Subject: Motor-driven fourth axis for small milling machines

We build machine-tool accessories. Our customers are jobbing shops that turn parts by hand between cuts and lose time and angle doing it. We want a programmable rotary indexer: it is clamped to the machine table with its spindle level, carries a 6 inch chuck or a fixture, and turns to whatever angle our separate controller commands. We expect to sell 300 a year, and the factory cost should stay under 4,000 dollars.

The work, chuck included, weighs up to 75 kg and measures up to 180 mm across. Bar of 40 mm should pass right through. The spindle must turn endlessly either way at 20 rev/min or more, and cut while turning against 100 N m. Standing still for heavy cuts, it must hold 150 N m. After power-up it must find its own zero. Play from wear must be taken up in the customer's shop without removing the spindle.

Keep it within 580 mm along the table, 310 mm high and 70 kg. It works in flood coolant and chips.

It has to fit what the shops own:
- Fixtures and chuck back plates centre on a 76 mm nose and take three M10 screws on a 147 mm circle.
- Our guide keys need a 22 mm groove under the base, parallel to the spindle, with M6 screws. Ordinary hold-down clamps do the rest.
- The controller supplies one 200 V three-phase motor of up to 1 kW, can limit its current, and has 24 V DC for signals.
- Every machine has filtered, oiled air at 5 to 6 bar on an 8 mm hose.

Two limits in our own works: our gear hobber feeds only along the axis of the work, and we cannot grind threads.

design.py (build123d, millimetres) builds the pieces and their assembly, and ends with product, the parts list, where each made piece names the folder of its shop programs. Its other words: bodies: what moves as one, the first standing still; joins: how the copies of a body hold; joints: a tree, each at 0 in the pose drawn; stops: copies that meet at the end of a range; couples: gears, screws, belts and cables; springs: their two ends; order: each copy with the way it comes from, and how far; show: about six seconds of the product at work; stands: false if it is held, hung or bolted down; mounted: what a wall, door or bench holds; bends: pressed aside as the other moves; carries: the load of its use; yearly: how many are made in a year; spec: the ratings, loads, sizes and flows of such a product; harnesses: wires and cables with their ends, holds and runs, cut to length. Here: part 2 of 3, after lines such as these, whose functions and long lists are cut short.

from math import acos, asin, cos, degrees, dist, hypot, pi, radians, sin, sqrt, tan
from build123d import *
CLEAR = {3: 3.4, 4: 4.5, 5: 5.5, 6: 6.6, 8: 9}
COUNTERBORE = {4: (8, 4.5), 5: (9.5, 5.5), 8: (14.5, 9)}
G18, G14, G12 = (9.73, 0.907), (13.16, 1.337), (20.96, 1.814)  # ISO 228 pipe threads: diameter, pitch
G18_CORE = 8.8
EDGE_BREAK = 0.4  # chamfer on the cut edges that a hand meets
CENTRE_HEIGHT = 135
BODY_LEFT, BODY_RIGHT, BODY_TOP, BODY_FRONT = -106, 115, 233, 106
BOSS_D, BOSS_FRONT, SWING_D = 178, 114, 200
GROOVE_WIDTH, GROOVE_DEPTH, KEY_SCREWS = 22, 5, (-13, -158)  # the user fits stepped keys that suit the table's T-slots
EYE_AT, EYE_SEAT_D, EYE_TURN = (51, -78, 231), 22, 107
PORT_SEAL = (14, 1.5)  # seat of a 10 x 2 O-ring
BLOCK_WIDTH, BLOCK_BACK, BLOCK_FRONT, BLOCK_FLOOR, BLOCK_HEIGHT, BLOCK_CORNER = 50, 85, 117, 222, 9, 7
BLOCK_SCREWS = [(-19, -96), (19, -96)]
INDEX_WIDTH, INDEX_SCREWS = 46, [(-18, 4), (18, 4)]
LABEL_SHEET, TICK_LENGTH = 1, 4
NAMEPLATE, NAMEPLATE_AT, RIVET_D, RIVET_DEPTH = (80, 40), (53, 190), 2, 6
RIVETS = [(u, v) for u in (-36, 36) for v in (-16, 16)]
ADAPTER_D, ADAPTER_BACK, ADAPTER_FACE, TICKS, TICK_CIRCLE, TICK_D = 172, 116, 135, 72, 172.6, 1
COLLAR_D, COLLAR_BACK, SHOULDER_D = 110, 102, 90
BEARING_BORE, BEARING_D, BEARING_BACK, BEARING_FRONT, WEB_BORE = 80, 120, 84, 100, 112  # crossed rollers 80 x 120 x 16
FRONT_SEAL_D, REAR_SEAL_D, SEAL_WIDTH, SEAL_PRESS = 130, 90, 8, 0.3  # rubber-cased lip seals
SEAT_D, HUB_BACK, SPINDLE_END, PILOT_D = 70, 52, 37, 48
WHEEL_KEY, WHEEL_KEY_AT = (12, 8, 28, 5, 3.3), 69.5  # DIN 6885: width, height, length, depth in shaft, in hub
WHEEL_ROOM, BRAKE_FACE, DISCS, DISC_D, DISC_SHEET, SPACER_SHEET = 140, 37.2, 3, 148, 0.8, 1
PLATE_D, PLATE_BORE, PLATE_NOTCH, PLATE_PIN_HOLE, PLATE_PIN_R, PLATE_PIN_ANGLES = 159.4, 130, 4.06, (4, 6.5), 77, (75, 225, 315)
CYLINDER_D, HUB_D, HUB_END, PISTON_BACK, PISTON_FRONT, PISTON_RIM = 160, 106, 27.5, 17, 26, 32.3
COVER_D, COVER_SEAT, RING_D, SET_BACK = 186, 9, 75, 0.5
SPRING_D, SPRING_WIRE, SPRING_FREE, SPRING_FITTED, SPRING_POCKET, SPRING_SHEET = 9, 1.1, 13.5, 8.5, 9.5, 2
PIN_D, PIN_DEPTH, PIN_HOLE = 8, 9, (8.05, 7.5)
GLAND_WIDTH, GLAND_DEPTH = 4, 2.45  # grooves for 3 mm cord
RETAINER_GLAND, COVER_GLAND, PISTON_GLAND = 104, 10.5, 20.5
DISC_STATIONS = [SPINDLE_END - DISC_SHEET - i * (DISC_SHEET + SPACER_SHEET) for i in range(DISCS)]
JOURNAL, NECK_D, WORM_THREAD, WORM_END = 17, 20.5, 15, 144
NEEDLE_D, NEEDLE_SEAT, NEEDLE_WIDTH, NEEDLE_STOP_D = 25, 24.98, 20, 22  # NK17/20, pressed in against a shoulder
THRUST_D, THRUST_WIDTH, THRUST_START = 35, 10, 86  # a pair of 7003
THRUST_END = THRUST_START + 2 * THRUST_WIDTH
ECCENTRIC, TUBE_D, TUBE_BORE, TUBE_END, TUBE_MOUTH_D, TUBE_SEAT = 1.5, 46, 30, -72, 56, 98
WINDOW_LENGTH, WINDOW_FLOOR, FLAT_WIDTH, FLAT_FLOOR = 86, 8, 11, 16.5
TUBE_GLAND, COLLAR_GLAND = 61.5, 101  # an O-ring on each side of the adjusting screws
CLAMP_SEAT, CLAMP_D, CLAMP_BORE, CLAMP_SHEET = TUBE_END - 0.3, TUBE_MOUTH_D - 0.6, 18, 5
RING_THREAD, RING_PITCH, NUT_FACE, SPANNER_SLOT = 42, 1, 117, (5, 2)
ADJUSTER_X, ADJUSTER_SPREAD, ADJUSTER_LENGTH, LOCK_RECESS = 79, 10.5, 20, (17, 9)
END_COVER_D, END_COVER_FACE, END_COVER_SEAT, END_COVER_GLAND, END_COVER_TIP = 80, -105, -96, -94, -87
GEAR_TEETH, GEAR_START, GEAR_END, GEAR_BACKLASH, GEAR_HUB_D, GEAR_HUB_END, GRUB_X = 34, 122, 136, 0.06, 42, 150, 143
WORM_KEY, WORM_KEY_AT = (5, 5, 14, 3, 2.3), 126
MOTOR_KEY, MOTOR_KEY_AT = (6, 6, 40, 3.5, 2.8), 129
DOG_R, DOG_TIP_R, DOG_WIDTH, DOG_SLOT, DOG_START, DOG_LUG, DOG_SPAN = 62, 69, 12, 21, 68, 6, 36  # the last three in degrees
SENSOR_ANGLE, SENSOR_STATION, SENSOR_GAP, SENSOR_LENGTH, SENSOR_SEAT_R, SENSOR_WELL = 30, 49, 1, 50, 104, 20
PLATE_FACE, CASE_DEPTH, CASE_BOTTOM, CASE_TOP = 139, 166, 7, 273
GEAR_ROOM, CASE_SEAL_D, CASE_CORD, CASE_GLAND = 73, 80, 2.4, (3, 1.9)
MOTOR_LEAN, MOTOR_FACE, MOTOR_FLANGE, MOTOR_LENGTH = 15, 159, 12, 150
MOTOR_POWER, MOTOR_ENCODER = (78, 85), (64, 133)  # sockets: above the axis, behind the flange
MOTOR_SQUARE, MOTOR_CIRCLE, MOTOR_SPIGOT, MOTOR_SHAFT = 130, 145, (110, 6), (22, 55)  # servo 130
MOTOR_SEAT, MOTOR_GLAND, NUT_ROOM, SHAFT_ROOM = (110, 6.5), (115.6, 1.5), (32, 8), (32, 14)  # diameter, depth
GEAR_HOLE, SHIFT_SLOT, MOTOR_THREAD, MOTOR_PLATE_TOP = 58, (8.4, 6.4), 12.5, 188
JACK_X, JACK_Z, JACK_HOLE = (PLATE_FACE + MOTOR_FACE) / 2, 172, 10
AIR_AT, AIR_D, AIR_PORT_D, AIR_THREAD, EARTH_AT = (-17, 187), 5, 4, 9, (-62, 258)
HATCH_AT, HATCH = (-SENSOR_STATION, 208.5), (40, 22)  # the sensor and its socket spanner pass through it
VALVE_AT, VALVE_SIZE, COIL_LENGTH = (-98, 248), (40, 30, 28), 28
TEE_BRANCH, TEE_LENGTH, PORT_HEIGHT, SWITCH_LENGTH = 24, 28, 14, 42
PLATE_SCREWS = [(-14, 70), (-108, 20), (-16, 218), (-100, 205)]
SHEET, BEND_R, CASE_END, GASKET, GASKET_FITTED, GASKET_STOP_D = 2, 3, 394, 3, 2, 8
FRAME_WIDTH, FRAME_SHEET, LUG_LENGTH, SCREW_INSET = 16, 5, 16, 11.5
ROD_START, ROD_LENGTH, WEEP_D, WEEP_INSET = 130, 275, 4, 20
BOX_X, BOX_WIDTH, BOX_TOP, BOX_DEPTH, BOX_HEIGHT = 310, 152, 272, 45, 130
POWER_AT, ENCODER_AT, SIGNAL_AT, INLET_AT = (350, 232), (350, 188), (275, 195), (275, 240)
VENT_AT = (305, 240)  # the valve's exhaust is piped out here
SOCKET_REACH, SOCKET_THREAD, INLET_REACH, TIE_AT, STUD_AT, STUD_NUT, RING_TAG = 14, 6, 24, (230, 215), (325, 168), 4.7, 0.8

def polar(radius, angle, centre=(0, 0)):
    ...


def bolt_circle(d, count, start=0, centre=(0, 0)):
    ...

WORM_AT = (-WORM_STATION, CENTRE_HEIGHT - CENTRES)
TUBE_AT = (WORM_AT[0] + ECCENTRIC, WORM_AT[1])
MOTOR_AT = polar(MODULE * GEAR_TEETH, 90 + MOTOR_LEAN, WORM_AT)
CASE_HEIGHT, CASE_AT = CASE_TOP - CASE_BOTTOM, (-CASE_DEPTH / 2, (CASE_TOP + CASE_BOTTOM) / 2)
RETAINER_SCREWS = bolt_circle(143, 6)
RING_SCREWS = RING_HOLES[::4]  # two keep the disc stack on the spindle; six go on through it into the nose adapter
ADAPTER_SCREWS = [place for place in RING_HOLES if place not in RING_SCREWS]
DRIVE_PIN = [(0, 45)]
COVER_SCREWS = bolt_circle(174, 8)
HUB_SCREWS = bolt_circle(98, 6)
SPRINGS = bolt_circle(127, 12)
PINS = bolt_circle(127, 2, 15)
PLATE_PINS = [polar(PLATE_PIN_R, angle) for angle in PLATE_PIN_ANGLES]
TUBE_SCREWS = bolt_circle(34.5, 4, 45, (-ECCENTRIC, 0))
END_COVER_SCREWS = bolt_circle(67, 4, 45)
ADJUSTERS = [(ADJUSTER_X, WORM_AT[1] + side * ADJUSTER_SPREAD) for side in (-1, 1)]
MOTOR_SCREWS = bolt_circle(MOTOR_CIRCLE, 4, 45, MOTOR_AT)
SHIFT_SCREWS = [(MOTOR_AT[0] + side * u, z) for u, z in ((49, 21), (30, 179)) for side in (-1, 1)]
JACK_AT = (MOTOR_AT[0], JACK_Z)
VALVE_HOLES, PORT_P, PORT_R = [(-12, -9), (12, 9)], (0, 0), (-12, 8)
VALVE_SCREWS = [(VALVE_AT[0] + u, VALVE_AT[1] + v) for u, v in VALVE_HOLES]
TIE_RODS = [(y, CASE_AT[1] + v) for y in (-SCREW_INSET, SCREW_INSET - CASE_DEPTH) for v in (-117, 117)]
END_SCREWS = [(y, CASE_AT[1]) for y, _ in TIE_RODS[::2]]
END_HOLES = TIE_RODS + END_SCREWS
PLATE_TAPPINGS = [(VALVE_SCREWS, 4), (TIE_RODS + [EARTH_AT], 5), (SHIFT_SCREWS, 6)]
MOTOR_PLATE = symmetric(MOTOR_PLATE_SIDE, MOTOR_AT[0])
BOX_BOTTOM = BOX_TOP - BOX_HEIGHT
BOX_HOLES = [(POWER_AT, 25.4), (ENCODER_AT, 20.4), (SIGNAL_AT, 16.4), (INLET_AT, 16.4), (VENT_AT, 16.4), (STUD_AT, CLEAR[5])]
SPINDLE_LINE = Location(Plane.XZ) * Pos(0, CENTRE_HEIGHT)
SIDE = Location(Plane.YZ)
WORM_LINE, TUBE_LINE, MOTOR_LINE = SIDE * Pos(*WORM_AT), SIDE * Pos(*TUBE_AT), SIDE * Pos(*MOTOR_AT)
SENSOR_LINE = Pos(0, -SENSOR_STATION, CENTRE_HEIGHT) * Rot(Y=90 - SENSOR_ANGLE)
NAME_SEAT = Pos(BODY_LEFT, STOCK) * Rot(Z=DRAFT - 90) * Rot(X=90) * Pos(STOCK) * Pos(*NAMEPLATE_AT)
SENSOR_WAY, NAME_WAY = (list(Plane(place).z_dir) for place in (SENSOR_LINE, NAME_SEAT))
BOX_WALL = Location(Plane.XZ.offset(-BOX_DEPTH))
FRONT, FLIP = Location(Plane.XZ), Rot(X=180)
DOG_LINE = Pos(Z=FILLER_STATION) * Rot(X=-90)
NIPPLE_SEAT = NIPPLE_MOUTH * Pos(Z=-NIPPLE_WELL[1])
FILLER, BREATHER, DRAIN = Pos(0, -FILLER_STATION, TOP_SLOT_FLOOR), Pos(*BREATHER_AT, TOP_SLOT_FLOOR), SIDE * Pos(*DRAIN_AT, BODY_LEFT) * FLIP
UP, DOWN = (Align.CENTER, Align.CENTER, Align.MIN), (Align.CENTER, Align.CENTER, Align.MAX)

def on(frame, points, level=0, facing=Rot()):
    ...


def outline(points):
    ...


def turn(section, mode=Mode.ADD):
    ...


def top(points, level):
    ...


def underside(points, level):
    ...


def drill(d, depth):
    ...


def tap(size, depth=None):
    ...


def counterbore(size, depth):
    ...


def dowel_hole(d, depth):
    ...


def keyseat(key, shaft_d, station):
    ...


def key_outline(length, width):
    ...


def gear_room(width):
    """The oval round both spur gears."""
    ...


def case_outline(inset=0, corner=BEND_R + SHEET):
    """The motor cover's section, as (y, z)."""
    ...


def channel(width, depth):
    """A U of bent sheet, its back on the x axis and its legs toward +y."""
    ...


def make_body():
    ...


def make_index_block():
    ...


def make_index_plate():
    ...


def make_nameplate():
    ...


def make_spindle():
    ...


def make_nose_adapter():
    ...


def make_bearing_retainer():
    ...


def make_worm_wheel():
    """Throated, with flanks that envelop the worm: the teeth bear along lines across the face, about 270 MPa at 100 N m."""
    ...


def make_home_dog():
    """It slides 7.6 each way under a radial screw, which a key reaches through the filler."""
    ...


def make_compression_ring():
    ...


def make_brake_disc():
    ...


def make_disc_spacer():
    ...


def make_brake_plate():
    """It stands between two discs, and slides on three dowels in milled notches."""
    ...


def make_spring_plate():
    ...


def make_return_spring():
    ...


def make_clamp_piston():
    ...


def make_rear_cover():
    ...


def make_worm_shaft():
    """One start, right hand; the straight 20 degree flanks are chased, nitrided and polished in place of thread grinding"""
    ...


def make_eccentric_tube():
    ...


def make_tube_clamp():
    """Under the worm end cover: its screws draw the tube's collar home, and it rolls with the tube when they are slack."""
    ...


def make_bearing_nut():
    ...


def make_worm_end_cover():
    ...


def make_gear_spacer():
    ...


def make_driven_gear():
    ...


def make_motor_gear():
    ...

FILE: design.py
def make_side_plate():
    gland_depth = CASE_GLAND[1]
    groove = gear_room(CASE_SEAL_D + CASE_GLAND[0]) - gear_room(CASE_SEAL_D - CASE_GLAND[0])
    thick = PLATE_FACE - BODY_RIGHT
    with BuildPart() as plate:
        with BuildSketch(Plane.XY.offset(BODY_RIGHT)):
            add(case_outline(corner=1))
            add(gear_room(GEAR_ROOM), mode=Mode.SUBTRACT)
            with Locations(HATCH_AT):
                SlotOverall(*HATCH, rotation=90, mode=Mode.SUBTRACT)
        extrude(amount=thick)
        chamfer([edge for face in plate.faces().filter_by(Plane.XY) for edge in face.outer_wire().edges()], EDGE_BREAK)
        for level in (BODY_RIGHT, PLATE_FACE - gland_depth):
            extrude(Plane.XY.offset(level) * groove, gland_depth, mode=Mode.SUBTRACT)
        with top(PLATE_SCREWS, PLATE_FACE):
            counterbore(8, thick)
        for places, size in PLATE_TAPPINGS:
            with top(places, PLATE_FACE):
                tap(size)
        with top([JACK_AT], PLATE_FACE):
            dowel_hole(PIN_D, PIN_DEPTH)
        with top([AIR_AT], PLATE_FACE):
            drill(G18[0], AIR_THREAD)
            drill(G18_CORE, AIR_THREAD + 2.5)
            drill(AIR_D, thick)
        with underside([AIR_AT], BODY_RIGHT):
            drill(*PORT_SEAL)
    return plate.part


def shift_slots():
    return [Pos(*place, MOTOR_FACE) * Rot(Z=90) * key_outline(*SHIFT_SLOT) for place in SHIFT_SCREWS]


def make_motor_plate():
    """It hangs on its jack screw: let down into tight mesh, a sixth of a turn up gives the spur gears their backlash."""
    thick = MOTOR_FACE - PLATE_FACE
    with BuildPart() as plate:
        extrude(Plane.XY.offset(PLATE_FACE) * outline(MOTOR_PLATE), thick)
        with top([MOTOR_AT], MOTOR_FACE):
            drill(GEAR_HOLE, thick)
            drill(*MOTOR_SEAT)
            drill(*MOTOR_GLAND)
        with underside([WORM_AT], PLATE_FACE):
            drill(*NUT_ROOM)
        with top(MOTOR_SCREWS, MOTOR_FACE):  # blind, as the gear case's O-ring lies under one
            tap(8, MOTOR_THREAD)
        for slot in shift_slots():
            extrude(slot, -thick, mode=Mode.SUBTRACT)
        with top([JACK_AT], MOTOR_FACE):
            drill(JACK_HOLE, thick)
        with Locations(Pos(JACK_AT[0], MOTOR_PLATE_TOP, JACK_X) * Rot(X=-90)):  # M6 jack screw
            drill(6, MOTOR_PLATE_TOP - JACK_Z)
    return plate.part


# ---- Motor cover

def make_motor_cover():
    with BuildPart() as cover:
        extrude(channel(CASE_HEIGHT, CASE_DEPTH), CASE_END - PLATE_FACE)
        with Locations(SIDE * Pos(CASE_DEPTH - WEEP_INSET, (CASE_END - PLATE_FACE) / 2, CASE_HEIGHT / 2)):  # weep hole in the floor
            drill(WEEP_D, SHEET)
    return cover.part


def make_back_panel():
    with BuildPart() as panel:
        with BuildSketch():
            with Locations(((PLATE_FACE + CASE_END) / 2, CASE_AT[1])):
                Rectangle(CASE_END - PLATE_FACE, CASE_HEIGHT - 2 * SHEET)
            with Locations((BOX_X, BOX_TOP - BOX_HEIGHT / 2)):  # way into the rear box
                RectangleRounded(BOX_WIDTH - 24, BOX_HEIGHT - 24, 8, mode=Mode.SUBTRACT)
        extrude(amount=SHEET)
    return panel.part


def make_rear_box():
    with BuildPart() as box:
        extrude(channel(BOX_WIDTH, BOX_DEPTH), BOX_HEIGHT)
        for (x, z), d in BOX_HOLES:
            with Locations(FRONT * Pos(BOX_X - x, z - BOX_BOTTOM)):
                drill(d, SHEET)
    return box.part


def make_box_cap():
    half = BOX_WIDTH / 2 - SHEET
    with BuildPart() as cap:
        extrude(outline([(-half, SHEET, BEND_R), (half, SHEET, BEND_R), (half, BOX_DEPTH), (-half, BOX_DEPTH)]), SHEET)
    return cap.part


def make_cover_lug():
    with BuildPart() as lug:
        with BuildSketch():
            with Locations((SCREW_INSET - SHEET - FRAME_WIDTH / 2, 0)):
                Rectangle(FRAME_WIDTH, LUG_LENGTH)
            Circle(CLEAR[5] / 2, mode=Mode.SUBTRACT)
        extrude(amount=FRAME_SHEET)
    return lug.part


def make_end_frame():
    with BuildPart() as frame:
        with BuildSketch():
            add(case_outline(SHEET, BEND_R))
            add(case_outline(SHEET + FRAME_WIDTH, BEND_R), mode=Mode.SUBTRACT)
            with Locations(END_SCREWS):
                Circle(5 / 2, mode=Mode.SUBTRACT)
            with Locations(TIE_RODS):
                Circle(CLEAR[5] / 2, mode=Mode.SUBTRACT)
        extrude(amount=FRAME_SHEET)
    return frame.part


def make_end_gasket():
    """Closed-cell nitrile foam; spacers stop the squeeze at a third."""
    with BuildPart() as gasket:
        with BuildSketch():
            add(case_outline())
            add(case_outline(SHEET + FRAME_WIDTH, BEND_R), mode=Mode.SUBTRACT)
            with Locations(END_HOLES):
                Circle(GASKET_STOP_D / 2, mode=Mode.SUBTRACT)
        extrude(amount=GASKET)
    return gasket.part


def make_end_plate():
    with BuildPart() as plate:
        with BuildSketch():
            add(case_outline())
            with Locations(END_HOLES):
                Circle(CLEAR[5] / 2, mode=Mode.SUBTRACT)
        extrude(amount=SHEET)
    return plate.part


# ---- Bought parts

def turned(section):
    with BuildPart() as part:
        turn(section)
    return part.part


def sleeve(bore, d, length):
    return turned([(bore, 0), (d, 0), (d, length), (bore, length)])


def make_race(bore, d, width):
    return turned([(bore, 0, 0.4), (d, 0, 0.4), (d, width, 0.4), (bore, width, 0.4)])


def make_dowel(d, length):
    return turned([(0, 0), (d + 0.01, 0, d / 16), (d + 0.01, length, d / 16), (0, length)])


def hexagon(flats, start, length, mode=Mode.ADD):
    extrude(Plane.XY.offset(start) * outline(bolt_circle(flats / cos(pi / 6), 6)), length, mode=mode)


def socket_screw(size, length, head, flats, depth):
    with BuildPart() as screw:
        turn([(0, -length), (size, -length, 0.6), (size, 0), *head])
        hexagon(flats, head[-1][1], -depth, Mode.SUBTRACT)
    return screw.part


def make_cap_screw(size, length):
    d, flats = {4: (7, 3), 5: (8.5, 4), 6: (10, 5), 8: (13, 6)}[size]
    return socket_screw(size, length, [(d, 0), (d, size, 0.4), (0, size)], flats, 0.55 * size)


def make_button_screw(size, length):
    d, flats = {4: (7.6, 2.5), 5: (9.5, 3), 6: (10.5, 4)}[size]
    high = 0.55 * size
    return socket_screw(size, length, [(d, 0), (d, 0.4), (0.9 * d, 0.4 * high), (0.5 * d, high), (0, high)], flats, 0.6 * high)


def make_set_screw(size, length):
    return socket_screw(size, length, [(0, 0)], size / 2, size / 2)


def make_hex_bolt(size, length, flats, high):
    with BuildPart() as bolt:
        turn([(0, -length), (size, -length, 0.6), (size, 0), (0, 0)])
        hexagon(flats, 0, high)
    return bolt.part


def make_index_screw():
    with BuildPart() as screw:
        turn([(0, -6), (3, -6, 0.35), (3, 0), (5.6, 0), (5.6, 2.4, 1.2), (0, 2.4)])
        with Locations(Pos(Z=2.4), Pos(Z=2.4) * Rot(Z=90)):
            Box(3, 0.6, 1.4, align=DOWN, mode=Mode.SUBTRACT)
    return screw.part


def make_drive_stud():
    return turned([(0, -5), (RIVET_D + 0.15, -5), (RIVET_D + 0.15, 0), (4, 0), (4, 1.4, 1), (0, 1.4)])


def make_locknut(size, d, width):
    with BuildPart() as nut:
        turn([(size, 0), (d, 0, 1), (d, width, 1), (size, width)])
        with PolarLocations(d / 2, 4):
            Box(4, 4 + size // 16, width, align=UP, mode=Mode.SUBTRACT)
    return nut.part


def make_nut(size, flats, high):
    with BuildPart() as nut:
        hexagon(flats, 0, high)
        Hole(size / 2)
    return nut.part


def make_toothed_washer():
    with BuildPart() as washer:  # DIN 6797 A 5.3
        add(sleeve(5.3, 10, 1))
        with PolarLocations(5, 8):
            Box(2.4, 1.4, 1, align=UP, mode=Mode.SUBTRACT)
    return washer.part


def make_key(key):
    with BuildPart() as part:
        extrude(Plane.YZ * Rot(Z=90) * key_outline(key[2], key[0]), key[1])
    return part.part


def make_o_ring(bore, cord):
    return Torus((bore + cord) / 2, cord / 2)


def make_case_o_ring():
    path = gear_room(CASE_SEAL_D).wire()
    return sweep(Plane(path @ 0, z_dir=path % 0) * Circle(CASE_CORD / 2), path)


def make_lip_seal(shaft, d):
    """Its open side, at z = 0, faces the oil."""
    return turned([(d - 3, 0), (d, 0), (d, SEAL_WIDTH), (shaft + 2, SEAL_WIDTH), (shaft - 0.4, 2.5), (shaft - 0.4, 1.5),
                   (shaft + 5, 1), (shaft + 5, SEAL_WIDTH - 2), (d - 3, SEAL_WIDTH - 2)])


def make_eye_bolt():
    with BuildPart() as eye:  # JIS B 1168 M10
        turn([(0, -18), (10, -18, 0.6), (10, 0), (20, 0), (20, 4), (13, 7), (0, 7)])
        with Locations(Pos(Z=21) * FRONT):
            Torus(16.5, 4)
    return eye.part


def make_oil_window():
    with BuildPart() as window:
        Cylinder(G12[0] / 2, 10, align=DOWN)
        hexagon(24, 0, 6)
        with Locations((0, 0, 6)):
            drill(17, 2)
    return window.part


def make_breather():
    with BuildPart() as breather:
        Cylinder(G18[0] / 2, 7, align=DOWN)
        hexagon(11, 0, 4)
        Cylinder(4.5, 7, align=UP)
    return breather.part


def make_grease_nipple():
    with BuildPart() as nipple:  # DIN 3405 A M6: its funnel takes a pointed nozzle, down in the well
        turn([(0, -6.5), (6, -6.5, 0.6), (6, 0), (0, 0)])
        hexagon(7, 0, 3)
        turn([(0, 1), (6, 3), (0, 3)], Mode.SUBTRACT)
    return nipple.part


def make_servo_motor():
    with BuildPart() as motor:
        with BuildSketch():
            RectangleRounded(MOTOR_SQUARE, MOTOR_SQUARE, 8)
            with PolarLocations(MOTOR_CIRCLE / 2, 4, 45):
                Circle(CLEAR[8] / 2, mode=Mode.SUBTRACT)
        extrude(amount=MOTOR_FLANGE)
        with BuildSketch() as stator:
            Rectangle(MOTOR_SQUARE, MOTOR_SQUARE)
            chamfer(stator.vertices(), 40)
        extrude(amount=MOTOR_LENGTH - 35)
        Cylinder(MOTOR_SQUARE / 2 - 15, MOTOR_LENGTH, align=UP)  # encoder
        Cylinder(MOTOR_SPIGOT[0] / 2 - 0.015, MOTOR_SPIGOT[1], align=DOWN)
        with Locations((0, 0, 30)):
            drill(MOTOR_SHAFT[0] + 0.05, 40)
        for (height, station), d in ((MOTOR_POWER, 23), (MOTOR_ENCODER, 17)):
            with Locations(Pos(0, height, station) * Rot(X=-90)):
                Cylinder(d / 2, 20, align=DOWN)
    return motor.part


def make_motor_shaft():
    with BuildPart() as shaft:
        turn([(0, -MOTOR_SHAFT[1]), (MOTOR_SHAFT[0] - 0.01, -MOTOR_SHAFT[1], 1), (MOTOR_SHAFT[0] - 0.01, 30), (0, 30)])
        keyseat(MOTOR_KEY, MOTOR_SHAFT[0], MOTOR_KEY_AT - MOTOR_FACE)
    return shaft.part


def make_solenoid_valve():
    with BuildPart() as valve:
        Box(*VALVE_SIZE, align=UP)
        with Locations((-VALVE_SIZE[0] / 2, 0, PORT_HEIGHT)):
            Box(COIL_LENGTH, 22, 22, align=(Align.MAX, Align.CENTER, Align.CENTER))
        with top(VALVE_HOLES, VALVE_SIZE[2]):
            drill(CLEAR[4], VALVE_SIZE[2])
        with Locations(*on(Pos(), [PORT_P, PORT_R], VALVE_SIZE[2]), SIDE * Pos(0, PORT_HEIGHT, VALVE_SIZE[0] / 2)):  # ports P, R and A
            drill(8, 16)
            drill(6, 22)
    return valve.part


def make_air_tee():
    branch = Pos(Z=PORT_HEIGHT) * Rot(X=-90) * Pos(Z=TEE_BRANCH)
    with BuildPart() as tee:
        Cylinder(G18[0] / 2, 7, align=DOWN)
        hexagon(15, 0, TEE_LENGTH)
        with Locations(branch):
            Cylinder(6.5, TEE_BRANCH, align=DOWN)
            drill(8, 16)
            drill(4.5, TEE_BRANCH)
        with Locations((0, 0, TEE_LENGTH)):
            drill(G18[0], 9)
            drill(AIR_D, 2 * TEE_LENGTH)
    return tee.part


def make_pressure_switch():
    with BuildPart() as switch:
        Cylinder(G18[0] / 2, 7, align=DOWN)
        hexagon(19, 0, 12)
        Cylinder(9, SWITCH_LENGTH, align=UP)
    return switch.part


def make_socket(thread, flats, shell, length):
    """It goes in from inside, ready wired, and takes its nut outside."""
    with BuildPart() as socket:
        with Locations((0, 0, -SOCKET_REACH)):
            Cylinder(thread / 2, SOCKET_REACH + SOCKET_THREAD, align=UP)
        hexagon(flats, -SHEET, -4)
        Cylinder(shell / 2, length, align=UP)
        with Locations((0, 0, length)):
            drill(shell - 3.8, length - 6)
    return socket.part


def make_tie_mount():
    with BuildPart() as mount:
        Box(19, 19, 1.5, align=UP)
        Box(9, 6, 4.5, align=UP)
        with Locations((0, 0, 1.5)):
            Box(5, 6, 1.7, align=UP, mode=Mode.SUBTRACT)
    return mount.part


def make_exhaust_silencer():
    with BuildPart() as silencer:
        hexagon(19, 0, 6)
        Cylinder(8, INLET_REACH, align=DOWN)
        with Locations(Pos(Z=-INLET_REACH) * FLIP):
            drill(8, 17)
            drill(6, INLET_REACH + 4)
    return silencer.part


def make_air_inlet():
    with BuildPart() as inlet:
        hexagon(19, 0, 5)
        turn([(0, -INLET_REACH), (16, -INLET_REACH), (16, 0), (14, 0), (14, 16), (0, 16)])
        with Locations(Pos(Z=16), Pos(Z=-INLET_REACH) * FLIP):
            drill(8, 17)
            drill(6, INLET_REACH)
    return inlet.part


if __name__ == "__main__":
    spindle, worm, tube = (lambda z, line=line: line * Pos(Z=z) for line in (SPINDLE_LINE, WORM_LINE, TUBE_LINE))
    rotor = MOTOR_LINE * Rot(Z=2 * MOTOR_LEAN + 180 / GEAR_TEETH)
    block = Pos(Z=BLOCK_FLOOR)
    rear_box = Pos(BOX_X, BOX_DEPTH, BOX_BOTTOM) * Rot(Z=180)
    adjuster_top = -TUBE_AT[0] - FLAT_FLOOR - ADJUSTER_LENGTH
    head_4, head_5, head_8 = (COUNTERBORE[size][1] for size in (4, 5, 8))
    assembly = Compound(children=[
        Pos() * make_body(),  # Body-1
        SPINDLE_LINE * make_spindle(),  # Spindle-1
        SPINDLE_LINE * make_nose_adapter(),  # Nose adapter-1
        *[at * make_dowel(PIN_D, 16) for at in on(SPINDLE_LINE, DRIVE_PIN, ADAPTER_BACK + PIN_DEPTH, FLIP)],  # Drive pin
        *[at * make_cap_screw(5, 120) for at in on(SPINDLE_LINE, ADAPTER_SCREWS, SET_BACK + head_5, FLIP)],  # Adapter screw
        spindle(BEARING_BACK) * make_race(BEARING_BORE, 98, BEARING_FRONT - BEARING_BACK),  # Main bearing inner-1
        spindle(BEARING_BACK) * make_race(98.1, BEARING_D, BEARING_FRONT - BEARING_BACK),  # Main bearing outer-1
        SPINDLE_LINE * make_bearing_retainer(),  # Bearing retainer-1
        *[at * sleeve(5.7, 9, 1) for at in on(SPINDLE_LINE, RETAINER_SCREWS, BOSS_FRONT - head_5)],  # Retainer seal
        *[at * make_cap_screw(5, 16) for at in on(SPINDLE_LINE, RETAINER_SCREWS, BOSS_FRONT - head_5 + 1)],  # Retainer screw
        spindle(BOSS_FRONT - SEAL_WIDTH) * make_lip_seal(COLLAR_D, FRONT_SEAL_D + SEAL_PRESS),  # Front seal-1
        SPINDLE_LINE * make_worm_wheel(),  # Worm wheel-1
        spindle(WHEEL_KEY_AT) * Pos(SEAT_D / 2 - WHEEL_KEY[3]) * make_key(WHEEL_KEY),  # Wheel key-1
        spindle(HUB_BACK) * FLIP * make_locknut(SEAT_D, 92, 14),  # Spindle locknut-1
        SPINDLE_LINE * make_home_dog(),  # Home dog-1
        SPINDLE_LINE * DOG_LINE * Pos(Z=DOG_R) * make_cap_screw(4, 10),  # Dog screw-1
        *[spindle(z) * make_brake_disc() for z in DISC_STATIONS],  # Brake disc
        *[spindle(z - SPACER_SHEET) * make_disc_spacer() for z in DISC_STATIONS[:-1]],  # Disc spacer
        *[spindle(z - (SPACER_SHEET + DISC_SHEET) / 2) * make_brake_plate() for z in DISC_STATIONS[:-1]],  # Brake plate
        *[at * make_dowel(PLATE_PIN_HOLE[0], 12) for at in on(SPINDLE_LINE, PLATE_PINS, BRAKE_FACE + PLATE_PIN_HOLE[1], FLIP)],  # Plate pin
        SPINDLE_LINE * make_compression_ring(),  # Compression ring-1
        *[at * make_cap_screw(5, 40) for at in on(SPINDLE_LINE, RING_SCREWS, SET_BACK + head_5, FLIP)],  # Ring screw
        SPINDLE_LINE * make_clamp_piston(),  # Clamp piston-1
        *[spindle(z + GLAND_WIDTH / 2) * make_o_ring(154.5, 3) for z in (RETAINER_GLAND, PISTON_GLAND)],  # Bore O-ring
        spindle(COVER_GLAND + GLAND_WIDTH / 2) * make_o_ring(157.5, 3),  # Cover O-ring-1
        spindle(PISTON_GLAND + GLAND_WIDTH / 2) * make_o_ring(105.5, 3),  # Hub O-ring-1
        *[at * make_return_spring() for at in on(SPINDLE_LINE, SPRINGS, HUB_END - SPRING_FITTED)],  # Return spring
        spindle(HUB_END) * make_spring_plate(),  # Spring plate-1
        *[at * make_button_screw(4, 10) for at in on(SPINDLE_LINE, HUB_SCREWS, HUB_END + SPRING_SHEET)],  # Hub screw
        *[at * make_dowel(PIN_D, 16) for at in on(SPINDLE_LINE, PINS, PISTON_BACK - PIN_DEPTH)],  # Guide pin
        SPINDLE_LINE * make_rear_cover(),  # Rear cover-1
        spindle(HUB_END) * FLIP * make_lip_seal(RING_D, REAR_SEAL_D + SEAL_PRESS),  # Rear seal-1
        *[at * make_cap_screw(5, 12) for at in on(SPINDLE_LINE, COVER_SCREWS, SET_BACK + head_5, FLIP)],  # Cover screw
        TUBE_LINE * make_eccentric_tube(),  # Eccentric tube-1
        tube(TUBE_GLAND + GLAND_WIDTH / 2) * make_o_ring(40.5, 3),  # Tube O-ring-1
        tube(COLLAR_GLAND + GLAND_WIDTH / 2) * make_o_ring(50.5, 3),  # Collar O-ring-1
        tube(CLAMP_SEAT - CLAMP_SHEET) * make_tube_clamp(),  # Tube clamp-1
        *[at * make_cap_screw(4, 14) for at in on(TUBE_LINE, TUBE_SCREWS, CLAMP_SEAT - CLAMP_SHEET, FLIP)],  # Tube screw
        *[at * make_set_screw(6, ADJUSTER_LENGTH) for at in on(FRONT, ADJUSTERS, adjuster_top, FLIP)],  # Adjusting screw
        *[at * make_hex_bolt(6, ADJUSTER_LENGTH, 10, 4) for at in on(FRONT, ADJUSTERS, adjuster_top - ADJUSTER_LENGTH, FLIP)],  # Locking screw
        WORM_LINE * make_worm_shaft(),  # Worm shaft-1
        worm(TUBE_END) * make_race(JOURNAL, NEEDLE_D, NEEDLE_WIDTH),  # Needle bearing-1
        *[worm(THRUST_START + i * THRUST_WIDTH) * make_race(JOURNAL, 23.5, THRUST_WIDTH) for i in range(2)],  # Worm bearing inner
        *[worm(THRUST_START + i * THRUST_WIDTH) * make_race(23.6, THRUST_D, THRUST_WIDTH) for i in range(2)],  # Worm bearing outer
        WORM_LINE * make_bearing_nut(),  # Bearing nut-1
        worm(WORM_KEY_AT) * Pos(JOURNAL / 2 - WORM_KEY[3]) * make_key(WORM_KEY),  # Worm key-1
        WORM_LINE * make_gear_spacer(),  # Gear spacer-1
        WORM_LINE * make_driven_gear(),  # Driven gear-1
        worm(GEAR_END) * make_locknut(WORM_THREAD, 25, 6.5),  # Worm locknut-1
        TUBE_LINE * make_worm_end_cover(),  # Worm end cover-1
        tube(END_COVER_GLAND + GLAND_WIDTH / 2) * make_o_ring(50.5, 3),  # End cover O-ring-1
        *[at * make_cap_screw(5, 12) for at in on(TUBE_LINE, END_COVER_SCREWS, END_COVER_FACE + head_5, FLIP)],  # End cover screw
        tube(END_COVER_FACE) * FLIP * make_oil_window(),  # Oil window-1
        DRAIN * Pos(Z=-2) * make_set_screw(G18[0], 8),  # Drain plug-1
        FILLER * make_set_screw(G14[0], 10),  # Filler plug-1
        BREATHER * make_breather(),  # Breather-1
        NIPPLE_SEAT * make_grease_nipple(),  # Grease nipple-1
        SENSOR_LINE * Pos(Z=DOG_TIP_R + SENSOR_GAP) * Cylinder(4, SENSOR_LENGTH, align=UP),  # Home sensor-1
        SENSOR_LINE * Pos(Z=SENSOR_SEAT_R) * make_nut(8, 13, 4),  # Sensor nut-1
        SIDE * make_side_plate(),  # Side plate-1
        *[at * make_cap_screw(8, 30) for at in on(SIDE, PLATE_SCREWS, PLATE_FACE - head_8)],  # Side plate screw
        *[SIDE * Pos(Z=x) * make_case_o_ring() for x in (BODY_RIGHT + CASE_GLAND[1] / 2, PLATE_FACE - CASE_GLAND[1] / 2)],  # Gear case O-ring
        Pos(BODY_RIGHT + PORT_SEAL[1] / 2, *AIR_AT) * SIDE * make_o_ring(10, 2),  # Port O-ring-1
        SIDE * make_motor_plate(),  # Motor plate-1
        SIDE * Pos(*JACK_AT, PLATE_FACE - PIN_DEPTH) * make_dowel(PIN_D, 24),  # Jack pin-1
        Pos(JACK_X, *JACK_AT) * Pos(Z=PIN_D / 2 + 20) * make_hex_bolt(6, 20, 10, 4),  # Jack screw-1
        Pos(JACK_X, JACK_AT[0], MOTOR_PLATE_TOP) * make_nut(6, 10, 3),  # Jack nut-1
        *[at * sleeve(6.4, 12, 1.6) for at in on(SIDE, SHIFT_SCREWS, MOTOR_FACE)],  # Motor plate washer
        *[at * make_cap_screw(6, 30) for at in on(SIDE, SHIFT_SCREWS, MOTOR_FACE + 1.6)],  # Motor plate screw
        MOTOR_LINE * Pos(Z=MOTOR_FACE) * make_servo_motor(),  # Servo motor-1
        rotor * Pos(Z=MOTOR_FACE) * make_motor_shaft(),  # Motor shaft-1
        MOTOR_LINE * Pos(Z=MOTOR_FACE - MOTOR_GLAND[1] / 2) * make_o_ring(110, 2),  # Motor O-ring-1
        *[at * sleeve(8.1, 12.7, 2) for at in on(SIDE, MOTOR_SCREWS, MOTOR_FACE + MOTOR_FLANGE)],  # Motor lock washer
        *[at * make_cap_screw(8, 25) for at in on(SIDE, MOTOR_SCREWS, MOTOR_FACE + MOTOR_FLANGE + 2)],  # Motor screw
        rotor * Pos(MOTOR_SHAFT[0] / 2 - MOTOR_KEY[3], 0, MOTOR_KEY_AT) * make_key(MOTOR_KEY),  # Motor key-1
        rotor * make_motor_gear(),  # Motor gear-1
        rotor * SIDE * Pos(0, GRUB_X, MOTOR_SHAFT[0] / 2 - MOTOR_KEY[3] + MOTOR_KEY[1] + 8) * make_set_screw(5, 8),  # Gear set screw-1
        Pos(PLATE_FACE, *VALVE_AT) * SIDE * make_solenoid_valve(),  # Solenoid valve-1
        *[at * make_cap_screw(4, 35) for at in on(SIDE, VALVE_SCREWS, PLATE_FACE + VALVE_SIZE[2])],  # Valve screw
        Pos(PLATE_FACE, *AIR_AT) * SIDE * make_air_tee(),  # Air tee-1
        Pos(PLATE_FACE + TEE_LENGTH, *AIR_AT) * SIDE * make_pressure_switch(),  # Pressure switch-1
        Pos(PLATE_FACE, *EARTH_AT) * SIDE * make_toothed_washer(),  # Earth lock washer-1
        Pos(PLATE_FACE + 1, *EARTH_AT) * SIDE * make_button_screw(5, 10),  # Earth screw-1
        Pos(PLATE_FACE, -CASE_DEPTH, CASE_AT[1]) * SIDE * Rot(Z=-90) * make_motor_cover(),  # Motor cover-1
        FRONT * make_back_panel(),  # Back panel-1
        *[at * Rot(Z=180 * (i // 2)) * make_cover_lug() for i, at in enumerate(on(SIDE, TIE_RODS, PLATE_FACE))],  # Cover lug
        *[at * Cylinder(5 / 2, ROD_LENGTH, align=DOWN) for at in on(SIDE, TIE_RODS, ROD_START + ROD_LENGTH)],  # Tie rod
        SIDE * Pos(Z=CASE_END - FRAME_SHEET) * make_end_frame(),  # End frame-1
        SIDE * Pos(Z=CASE_END) * make_end_gasket(),  # End gasket-1
        SIDE * Pos(Z=CASE_END + GASKET_FITTED) * make_end_plate(),  # End plate-1
        *[at * sleeve(5.3, GASKET_STOP_D, GASKET_FITTED) for at in on(SIDE, END_HOLES, CASE_END)],  # End plate spacer
        *[at * make_toothed_washer() for at in on(SIDE, END_HOLES, CASE_END + GASKET_FITTED + SHEET)],  # End plate lock washer
        *[at * make_button_screw(5, 12) for at in on(SIDE, END_SCREWS, CASE_END + GASKET_FITTED + SHEET + 1)],  # End plate screw
        *[at * make_nut(5, 8, STUD_NUT) for at in on(SIDE, TIE_RODS, CASE_END + GASKET_FITTED + SHEET + 1)],  # Tie rod nut
        rear_box * make_rear_box(),  # Rear box-1
        *[rear_box * Pos(Z=z) * make_box_cap() for z in (0, BOX_HEIGHT - SHEET)],  # Box cap
        BOX_WALL * Pos(*POWER_AT) * FLIP * make_socket(25, 30, 23, 24),  # Power socket-1
        BOX_WALL * Pos(*ENCODER_AT) * FLIP * make_socket(20, 24, 17, 20),  # Encoder socket-1

        BOX_WALL * Pos(*SIGNAL_AT) * FLIP * make_socket(16, 19, 12, 16),  # Signal socket-1
        BOX_WALL * Pos(*INLET_AT) * FLIP * make_air_inlet(),  # Air inlet-1
        BOX_WALL * Pos(*VENT_AT) * FLIP * make_exhaust_silencer(),  # Exhaust silencer-1
        BOX_WALL * Pos(*POWER_AT) * FLIP * make_nut(25, 30, 3),  # Power socket nut-1
        BOX_WALL * Pos(*ENCODER_AT) * FLIP * make_nut(20, 24, 3),  # Encoder socket nut-1
        *[at * make_nut(16, 19, 3) for at in on(BOX_WALL, [INLET_AT, VENT_AT], SHEET) + on(BOX_WALL, [SIGNAL_AT], 0, FLIP)],  # Panel nut
        FRONT * Pos(*TIE_AT, SHEET) * make_tie_mount(),  # Tie mount-1
        BOX_WALL * Pos(*STUD_AT) * FLIP * make_button_screw(5, 16),  # Earth stud-1
        BOX_WALL * Pos(*STUD_AT, SHEET) * make_toothed_washer(),  # Earth lock washer-2
        *[BOX_WALL * Pos(*STUD_AT, SHEET + 1 + i * (STUD_NUT + 2 * RING_TAG)) * make_nut(5, 8, STUD_NUT) for i in range(2)],  # Earth nut
        block * make_index_block(),  # Index block-1
        *[at * make_cap_screw(4, 12) for at in on(block, BLOCK_SCREWS, BLOCK_HEIGHT - head_4)],  # Block screw
        block * FRONT * Pos(Z=BLOCK_FRONT) * make_index_plate(),  # Index plate-1
        *[at * make_index_screw() for at in on(block * FRONT, INDEX_SCREWS, BLOCK_FRONT + LABEL_SHEET)],  # Index screw
        NAME_SEAT * make_nameplate(),  # Nameplate-1
        *[at * make_drive_stud() for at in on(NAME_SEAT, RIVETS, LABEL_SHEET)],  # Drive stud
        Pos(*EYE_AT) * Rot(Z=EYE_TURN) * make_eye_bolt(),  # Eye bolt-1
        *[Pos(0, y, GROOVE_DEPTH) * FLIP * make_button_screw(6, 20) for y in KEY_SCREWS],  # Guide key screw
    ])


def copies(name, count):
    return [f"{name}-{i + 1}" for i in range(count)]


def put(names, way=None, travel=60, **more):
    step = {"put": [names] if isinstance(names, str) else names}
    return step | ({"from": way, "travel": travel} if way else {}) | more


def spindle_point(place, station):
    return [place[0], -station, CENTRE_HEIGHT + place[1]]


def inside_box(place, reach=SOCKET_REACH):
    return [place[0], BOX_DEPTH - reach, place[1]]


RIGHT, LEFT, BACK, FORE, ABOVE, BELOW = [1, 0, 0], [-1, 0, 0], [0, 1, 0], [0, -1, 0], [0, 0, 1], [0, 0, -1]
KEY_WAY = [0, *polar(1, 2 * MOTOR_LEAN + 180 / GEAR_TEETH)]
ORANGE = "#e8904e paint"
MADE = {
    "Body": ("cast iron GJL-300", ORANGE), "Spindle": ("alloy steel 42CrMo4", "steel"), "Nose adapter": ("steel C45", "steel"),
    "Bearing retainer": ("steel C45", "blackened steel"), "Worm wheel": ("bronze CuAl10", "bronze"), "Home dog": ("steel C45", "steel"),
    "Brake disc": ("spring steel", "steel"), "Brake plate": ("spring steel", "steel"), "Disc spacer": ("spring steel", "steel"),
    "Compression ring": ("steel C45", "blackened steel"),
    "Clamp piston": ("steel C45", "steel"), "Return spring": ("spring steel", "steel"), "Spring plate": ("mild steel S235", "steel"),
    "Rear cover": ("cast iron GJL-300", "cast iron"), "Eccentric tube": ("ductile iron GJS-600", "cast iron"),
    "Worm shaft": ("nitriding steel 31CrMoV9", "steel"), "Bearing nut": ("steel C45", "steel"),
    "Driven gear": ("case-hardening steel 16MnCr5", "steel"), "Motor gear": ("case-hardening steel 16MnCr5", "steel"),
    "Worm end cover": ("steel C45", ORANGE), "Side plate": ("mild steel S235", "zinc steel"), "Motor plate": ("mild steel S235", "zinc steel"),
    "Motor cover": ("mild steel S235", ORANGE), "Back panel": ("mild steel S235", ORANGE), "Cover lug": ("mild steel S235", ORANGE),
    "End frame": ("mild steel S235", ORANGE), "End gasket": ("foam", "black rubber"), "End plate": ("mild steel S235", ORANGE),
    "Rear box": ("mild steel S235", ORANGE), "Box cap": ("mild steel S235", ORANGE), "Index block": ("mild steel S235", ORANGE),
    "Index plate": ("stainless steel 304", "stainless steel"), "Nameplate": ("aluminium 5052-H32", "aluminium"),
    "Tube clamp": ("steel C45", "steel"), "Gear spacer": ("steel C45", "steel")}
STANDARD = {
    "Adapter screw": "ISO4762 M5x120", "Retainer screw": "ISO4762 M5x16", "Dog screw": "ISO4762 M4x10", "Ring screw": "ISO4762 M5x40",
    "Hub screw": "ISO7380 M4x10", "Cover screw": "ISO4762 M5x12", "Tube screw": "ISO4762 M4x14", "Drive pin": "ISO2338 8x16",
    "Adjusting screw": "ISO4026 M6x20", "Locking screw": "ISO4017 M6x20", "End cover screw": "ISO4762 M5x12", "Sensor nut": "ISO4035 M8x1",
    "Side plate screw": "ISO4762 M8x30", "Motor plate screw": "ISO4762 M6x30", "Motor plate washer": "ISO7089 M6",
    "Jack pin": "ISO2338 8x24", "Jack screw": "ISO4017 M6x20", "Jack nut": "ISO4035 M6",
    "Motor screw": "ISO4762 M8x25", "Gear set screw": "ISO4026 M5x8", "Valve screw": "ISO4762 M4x35", "Earth screw": "ISO7380 M5x10",
    "Tie rod": f"ROD M5x{ROD_LENGTH}", "Tie rod nut": "ISO4032 M5", "End plate screw": "ISO7380 M5x12", "Block screw": "ISO4762 M4x12",
    "Index screw": "ISO7045 M3x6", "Guide key screw": "ISO7380 M6x20", "Guide pin": "ISO2338 8x16",
    "Earth stud": "ISO7380 M5x16", "Earth nut": "ISO4032 M5", "Tube O-ring": "ORING 40.5x3", "Collar O-ring": "ORING 50.5x3",
    "Bore O-ring": "ORING 154.5x3", "Cover O-ring": "ORING 157.5x3", "Hub O-ring": "ORING 105.5x3", "End cover O-ring": "ORING 50.5x3",
    "Port O-ring": "ORING 10x2", "Motor O-ring": "ORING 110x2"}


def thread(male, d, pitch, start, end, x=0):
    return {"male": male, "d": d, "pitch": pitch, "from": [x, 0, start], "to": [x, 0, end]}


def unit(name, finish="steel", *threads, **more):
    return {"bought": name, "finish": finish, **({"threads": list(threads)} if threads else {}), **more}


MAIN_BEARING = "crossed roller bearing 80x120x16, preloaded, sealed and greased, with lubrication groove"
WORM_BEARING = "angular contact ball bearing 7003 17x35x10, matched"
SERVO = "AC servo motor 130 flange 200 V 1000 W 4.8 N m 2000 rpm with encoder and shaft seal"
TOOTHED_WASHER = "toothed lock washer DIN 6797 A 5.3"
UNITS = {
    "Main bearing inner": unit(MAIN_BEARING), "Main bearing outer": unit(MAIN_BEARING),
    "Worm bearing inner": unit(WORM_BEARING), "Worm bearing outer": unit(WORM_BEARING),
    "Needle bearing": unit("needle roller bearing NK17/20 17x25x20"),
    "Front seal": unit("rotary shaft lip seal 110x130x8 NBR", "black rubber", material="rubber NBR"),
    "Rear seal": unit("rotary shaft lip seal 75x90x8 NBR", "black rubber", material="rubber NBR"),
    "Gear case O-ring": unit("O-ring 110x2.4 NBR, laid in an oval groove", "black rubber", material="rubber NBR"),
    "Wheel key": unit("parallel key DIN 6885 A 12x8x28"), "Worm key": unit("parallel key DIN 6885 A 5x5x14"),
    "Motor key": unit("parallel key DIN 6885 A 6x6x40"),
    "Spindle locknut": unit("self-locking slotted locknut M70x2", "blackened steel", thread(False, SEAT_D, 2, 0, 14)),
    "Worm locknut": unit("self-locking slotted locknut M15x1", "blackened steel", thread(False, WORM_THREAD, 1, 0, 6.5)),
    "Oil window": unit("oil sight plug G1/2 with seal", "brass", thread(True, *G12, 0, -10), material="brass"),
    "Drain plug": unit("socket pipe plug G1/8, sealant coated", "blackened steel", thread(True, *G18, 0, -8)),
    "Filler plug": unit("socket pipe plug G1/4, sealant coated", "blackened steel", thread(True, *G14, 0, -10)),
    "Breather": unit("one-way gearbox breather G1/8, opens at 0.1 bar, sealant coated", "brass", thread(True, *G18, 0, -7), material="brass"),
    "Grease nipple": unit("funnel grease nipple DIN 3405 A M6", "zinc steel", thread(True, 6, 1, 0, -6.5)),
    "Earth lock washer": unit(TOOTHED_WASHER, "zinc steel"), "End plate lock washer": unit(TOOTHED_WASHER, "zinc steel"),
    "Motor lock washer": unit("lock washer DIN 7980 8"), "End plate spacer": unit("spacer 5.3x8x2", "zinc steel"),
    "Retainer seal": unit("bonded sealing washer 5.7x9x1", "zinc steel"), "Plate pin": unit("hardened dowel pin ISO 8734 4x12"),
    "Drive stud": unit("round head grooved drive stud ISO 8746 2x5"),
    "Tie mount": unit("self-adhesive cable tie mount 19x19", "white plastic", material="PA6"),
    "Eye bolt": unit("lifting eye bolt JIS B 1168 M10", "steel", thread(True, 10, 1.5, 0, -18)),
    "Home sensor": unit("inductive proximity sensor M8x1 24 V PNP with lead and M8 plug", "stainless steel",
                        thread(True, 8, 1, 0, SENSOR_LENGTH), grams=25),
    "Servo motor": unit(SERVO, "black paint", grams=6300), "Motor shaft": unit(SERVO),
    "Solenoid valve": unit("3/2 solenoid air valve 24 V 2 W with three push-in 8 ports and M8 socket", "aluminium", grams=130),
    "Air tee": unit("run tee fitting G1/8 male, G1/8 female, push-in 8, with seals", "brass", thread(True, *G18, 0, -7),
                    thread(False, *G18, TEE_LENGTH, TEE_LENGTH - 9), material="brass"),
    "Pressure switch": unit("pressure switch G1/8 3.5 bar 24 V with seal and M8 socket", "zinc steel", thread(True, *G18, 0, -7), grams=50),
    "Power socket": unit("M23 panel socket 6 pins 630 V 28 A, rear mounting", "nickel", thread(True, 25, 1.5, -SHEET, SOCKET_THREAD), grams=60),
    "Encoder socket": unit("M17 panel socket 8 pins, rear mounting", "nickel", thread(True, 20, 1.5, -SHEET, SOCKET_THREAD), grams=35),
    "Signal socket": unit("M12 panel socket 8 pins, rear mounting", "nickel", thread(True, 16, 1.5, -SHEET, SOCKET_THREAD), grams=25),
    "Air inlet": unit("bulkhead fitting push-in 8, M16x1.5", "nickel", thread(True, 16, 1.5, 0, -INLET_REACH), material="brass"),
    "Exhaust silencer": unit("bulkhead fitting push-in 8, M16x1.5, with sintered silencer", "brass",
                             thread(True, 16, 1.5, 0, -INLET_REACH), material="brass"),
    "Power socket nut": unit("panel locknut M25x1.5", "nickel", thread(False, 25, 1.5, 0, 3), material="brass"),
    "Encoder socket nut": unit("panel locknut M20x1.5", "nickel", thread(False, 20, 1.5, 0, 3), material="brass"),
    "Panel nut": unit("panel locknut M16x1.5", "nickel", thread(False, 16, 1.5, 0, 3), material="brass")}
PIECES = {name: {"folder": name.lower().replace(" ", "_"), "material": material, "finish": finish} for name, (material, finish) in MADE.items()}
PIECES["Brake disc"]["flexible"] = True  # fast at the hub, the rim flexes as the pack shuts
PIECES["Bearing nut"]["threads"] = [thread(True, RING_THREAD, RING_PITCH, THRUST_END, NUT_FACE)]
PIECES["Eccentric tube"]["threads"] = [thread(False, RING_THREAD, RING_PITCH, BODY_RIGHT, THRUST_END + 1.5, -ECCENTRIC)]


def end(on_copy, by, at, out, **more):
    return {"on": on_copy, "by": by, "at": list(at), "out": list(out), **more}


def motor_plug(kind, place, leaves):
    return end("Servo motor-1", kind, [MOTOR_FACE + place[1], MOTOR_AT[0], MOTOR_AT[1] + place[0]], ABOVE, exit=leaves)


def valve_port(place):
    return end("Solenoid valve-1", "fitting", [PLATE_FACE + VALVE_SIZE[2], VALVE_AT[0] + place[0], VALVE_AT[1] + place[1]], RIGHT)


def hose(name, start, length, finish):
    return {"name": name, "after": "Earth screw-1", "ends": {"a": start, "b": finish}, "runs": [["a", length, "b"]],
            "cables": [{"kind": "PU hose 8x6", "d": 8, "from": "a", "to": "b"}]}


STUD_SEAT, HOME_PLUG = inside_box(STUD_AT, SHEET + 1 + STUD_NUT), [PLATE_FACE + 56, *HATCH_AT]
# The sockets are soldered and sleeved on the bench. Leads and hoses go on motor, valve and switches before the cover does;
# only their ends in the rear box, next to the cover's open end, are fitted after it.
HARNESSES = [
    {"name": "Motor power", "after": "Earth screw-1",
     "ends": {"socket": end("Power socket-1", "solder", inside_box(POWER_AT), FORE, row=RIGHT, pitch=4),  # cups for 4 mm2
              "motor": motor_plug("M23 6", MOTOR_POWER, RIGHT),
              "earth": end("Earth stud-1", "ring M5", STUD_SEAT, ABOVE, row=FORE, after="Power socket-1")},
     "runs": [{"via": ["socket", 175, "motor"], "cover": "braid"}, ["socket", 85, "earth"]],
     "wires": [["U", "socket.1", "motor.1", "1.5 mm2 brown 600 V", 6], ["V", "socket.2", "motor.2", "1.5 mm2 black 600 V", 6],
               ["W", "socket.4", "motor.4", "1.5 mm2 grey 600 V", 6], ["PE", "socket.3", "motor.3", "1.5 mm2 green-yellow"],
               ["PE", "socket.3", "earth.1", "1.5 mm2 green-yellow"]]},
    {"name": "Earth strap", "after": "Earth screw-1",
     "ends": {"cover": end("Earth stud-1", "ring M5", STUD_SEAT, LEFT, row=FORE, after="Power socket-1"),
              "frame": end("Earth screw-1", "ring M5", [PLATE_FACE + 1, *EARTH_AT], BACK, row=RIGHT)},
     "runs": [["cover", 260, [SIGNAL_AT[0], -10, 178], [200, -25, 235], "frame"]],
     "wires": [["PE", "cover.1", "frame.1", "1.5 mm2 green-yellow"]]},
    {"name": "Encoder", "after": "Earth screw-1",
     "ends": {"socket": end("Encoder socket-1", "solder", inside_box(ENCODER_AT), FORE, row=RIGHT, pitch=2),
              "motor": motor_plug("M17 8", MOTOR_ENCODER, RIGHT)},
     "runs": [["socket", 140, "motor"]],
     "cables": [{"kind": "4x0.25 screened twisted pair cable", "d": 5.2, "from": "socket", "to": "motor",
                 "cores": [["+5V", "1", "1", "red", 0.2], ["0V ENC", "2", "2", "black", 0.2], ["DATA+", "3", "3", "blue", 0.02],
                           ["DATA-", "4", "4", "white", 0.02]]}]},
    {"name": "Signals", "after": "Earth screw-1",
     "ends": {"socket": end("Signal socket-1", "solder", inside_box(SIGNAL_AT), FORE, row=RIGHT, pitch=1.8),
              "valve": end("Solenoid valve-1", "M8 3", [PLATE_FACE + PORT_HEIGHT + 11, VALVE_AT[0] - (VALVE_SIZE[0] + COIL_LENGTH) / 2, VALVE_AT[1]],
                           RIGHT, keyed="labelled"),
              "switch": end("Pressure switch-1", "M8 4", [PLATE_FACE + TEE_LENGTH + SWITCH_LENGTH, *AIR_AT], RIGHT),
              "home": {"by": "M8 3", "at": HOME_PLUG, "out": RIGHT, "mates": "Home lead.plug", "keyed": "labelled"}},
     "holds": {"fork": {"at": [SIGNAL_AT[0], 0, SIGNAL_AT[1]], "along": FORE},
               "tie": {"tie": "Tie mount-1", "at": [TIE_AT[0], -SHEET - 7, TIE_AT[1]], "along": LEFT}},
     "runs": [{"via": via, "cover": "sleeve"}
              for via in (["socket", 31, "fork", 55, "tie", 160, "valve"], ["fork", 50, "switch"], ["fork", 85, "home"])],
     "wires": [["CLAMP", "socket.1", "valve.1", "AWG24 red", 0.1], ["0V", "socket.2", "valve.3", "AWG24 blue", 0.1],
               ["+24V", "socket.3", "switch.1", "AWG24 brown", 0.02], ["CLAMPED", "socket.4", "switch.4", "AWG24 white", 0.02],
               ["+24V", "socket.5", "home.1", "AWG24 brown", 0.02], ["0V", "socket.6", "home.3", "AWG24 blue", 0.02],
               ["HOME", "socket.7", "home.4", "AWG24 black", 0.02]]},
    {"name": "Home lead", "after": "@sensor",
     "ends": {"sensor": end("Home sensor-1", "lead", (SENSOR_LINE * Pos(Z=DOG_TIP_R + SENSOR_GAP + SENSOR_LENGTH)).position, SENSOR_WAY),
              "plug": {"by": "M8 3", "at": HOME_PLUG, "out": LEFT, "mates": "Signals.home"}},
     "runs": [["sensor", 70, "plug"]],
     "cables": [{"kind": "3x0.14 PUR cable", "d": 3, "from": "sensor", "to": "plug",
                 "cores": [["+24V", "1", "1", "brown", 0.02], ["0V", "3", "3", "blue", 0.02], ["HOME", "4", "4", "black", 0.02]]}]},
    hose("Supply hose", end("Air inlet-1", "fitting", inside_box(INLET_AT, INLET_REACH), FORE, after="@cover"), 190, valve_port(PORT_P)),
    hose("Exhaust hose", end("Exhaust silencer-1", "fitting", inside_box(VENT_AT, INLET_REACH), FORE, after="@cover"), 225, valve_port(PORT_R)),
    hose("Clamp hose", end("Solenoid valve-1", "fitting", [PLATE_FACE + PORT_HEIGHT, VALVE_AT[0] + VALVE_SIZE[0] / 2, VALVE_AT[1]], BACK), 85,
         end("Air tee-1", "fitting", [PLATE_FACE + PORT_HEIGHT, AIR_AT[0], AIR_AT[1] + TEE_BRANCH], ABOVE))]

product = {
    "name": "Programmable rotary indexer",
    "yearly": 300,
    "pieces": PIECES | {name: {"bought": size} for name, size in STANDARD.items()} | UNITS,
    "bodies": {
        "frame": ["Body-1"],
        "spindle": ["Spindle-1", "Nose adapter-1", *copies("Adapter screw", 6), "Main bearing inner-1", "Worm wheel-1", "Wheel key-1",
                    "Spindle locknut-1", "Home dog-1", "Dog screw-1", *copies("Brake disc", DISCS), *copies("Disc spacer", DISCS - 1),
                    "Drive pin-1", "Compression ring-1", *copies("Ring screw", 2)],
        "worm": ["Worm shaft-1", *copies("Worm bearing inner", 2), "Gear spacer-1", "Worm key-1", "Driven gear-1", "Worm locknut-1"],
        "rotor": ["Motor shaft-1", "Motor key-1", "Motor gear-1", "Gear set screw-1"],
        "piston": ["Clamp piston-1", "Bore O-ring-2", "Hub O-ring-1"]},
    # Not drawn: sealant in the disc stack's hub, on the sensor's thread and round both faces of the side plate,
    # and locking fluid on the bearing nut, the tie rods and the screws that run in oil
    "joins": [
        # bearing rings (k5) are also clamped by their nuts; the guide pins (m6) are shut in between blind holes
        ["Main bearing inner-1", "Spindle-1", "press"], ["Needle bearing-1", "Eccentric tube-1", "press"],
        ["Front seal-1", "Bearing retainer-1", "press"], ["Rear seal-1", "Rear cover-1", "press"],
        *[[ring, "Worm shaft-1", "press"] for ring in copies("Worm bearing inner", 2)],
        *[[pin, "Rear cover-1", "press"] for pin in copies("Guide pin", 2)],
        *[[pin, "Body-1", "press"] for pin in copies("Drive stud", 4) + copies("Plate pin", 3)],
        ["Drive pin-1", "Nose adapter-1", "press"], ["Jack pin-1", "Side plate-1", "press"], ["Tie mount-1", "Back panel-1", "glue"],
        # TIG seams, dressed flush outside
        ["Back panel-1", "Motor cover-1", "weld"], ["End frame-1", "Motor cover-1", "weld"], ["End frame-1", "Back panel-1", "weld"],
        ["Rear box-1", "Back panel-1", "weld"],
        *[[cap, wall, "weld"] for cap in copies("Box cap", 2) for wall in ("Rear box-1", "Back panel-1")],
        *[[lug, "Back panel-1" if i < 2 else "Motor cover-1", "weld"] for i, lug in enumerate(copies("Cover lug", 4))]],
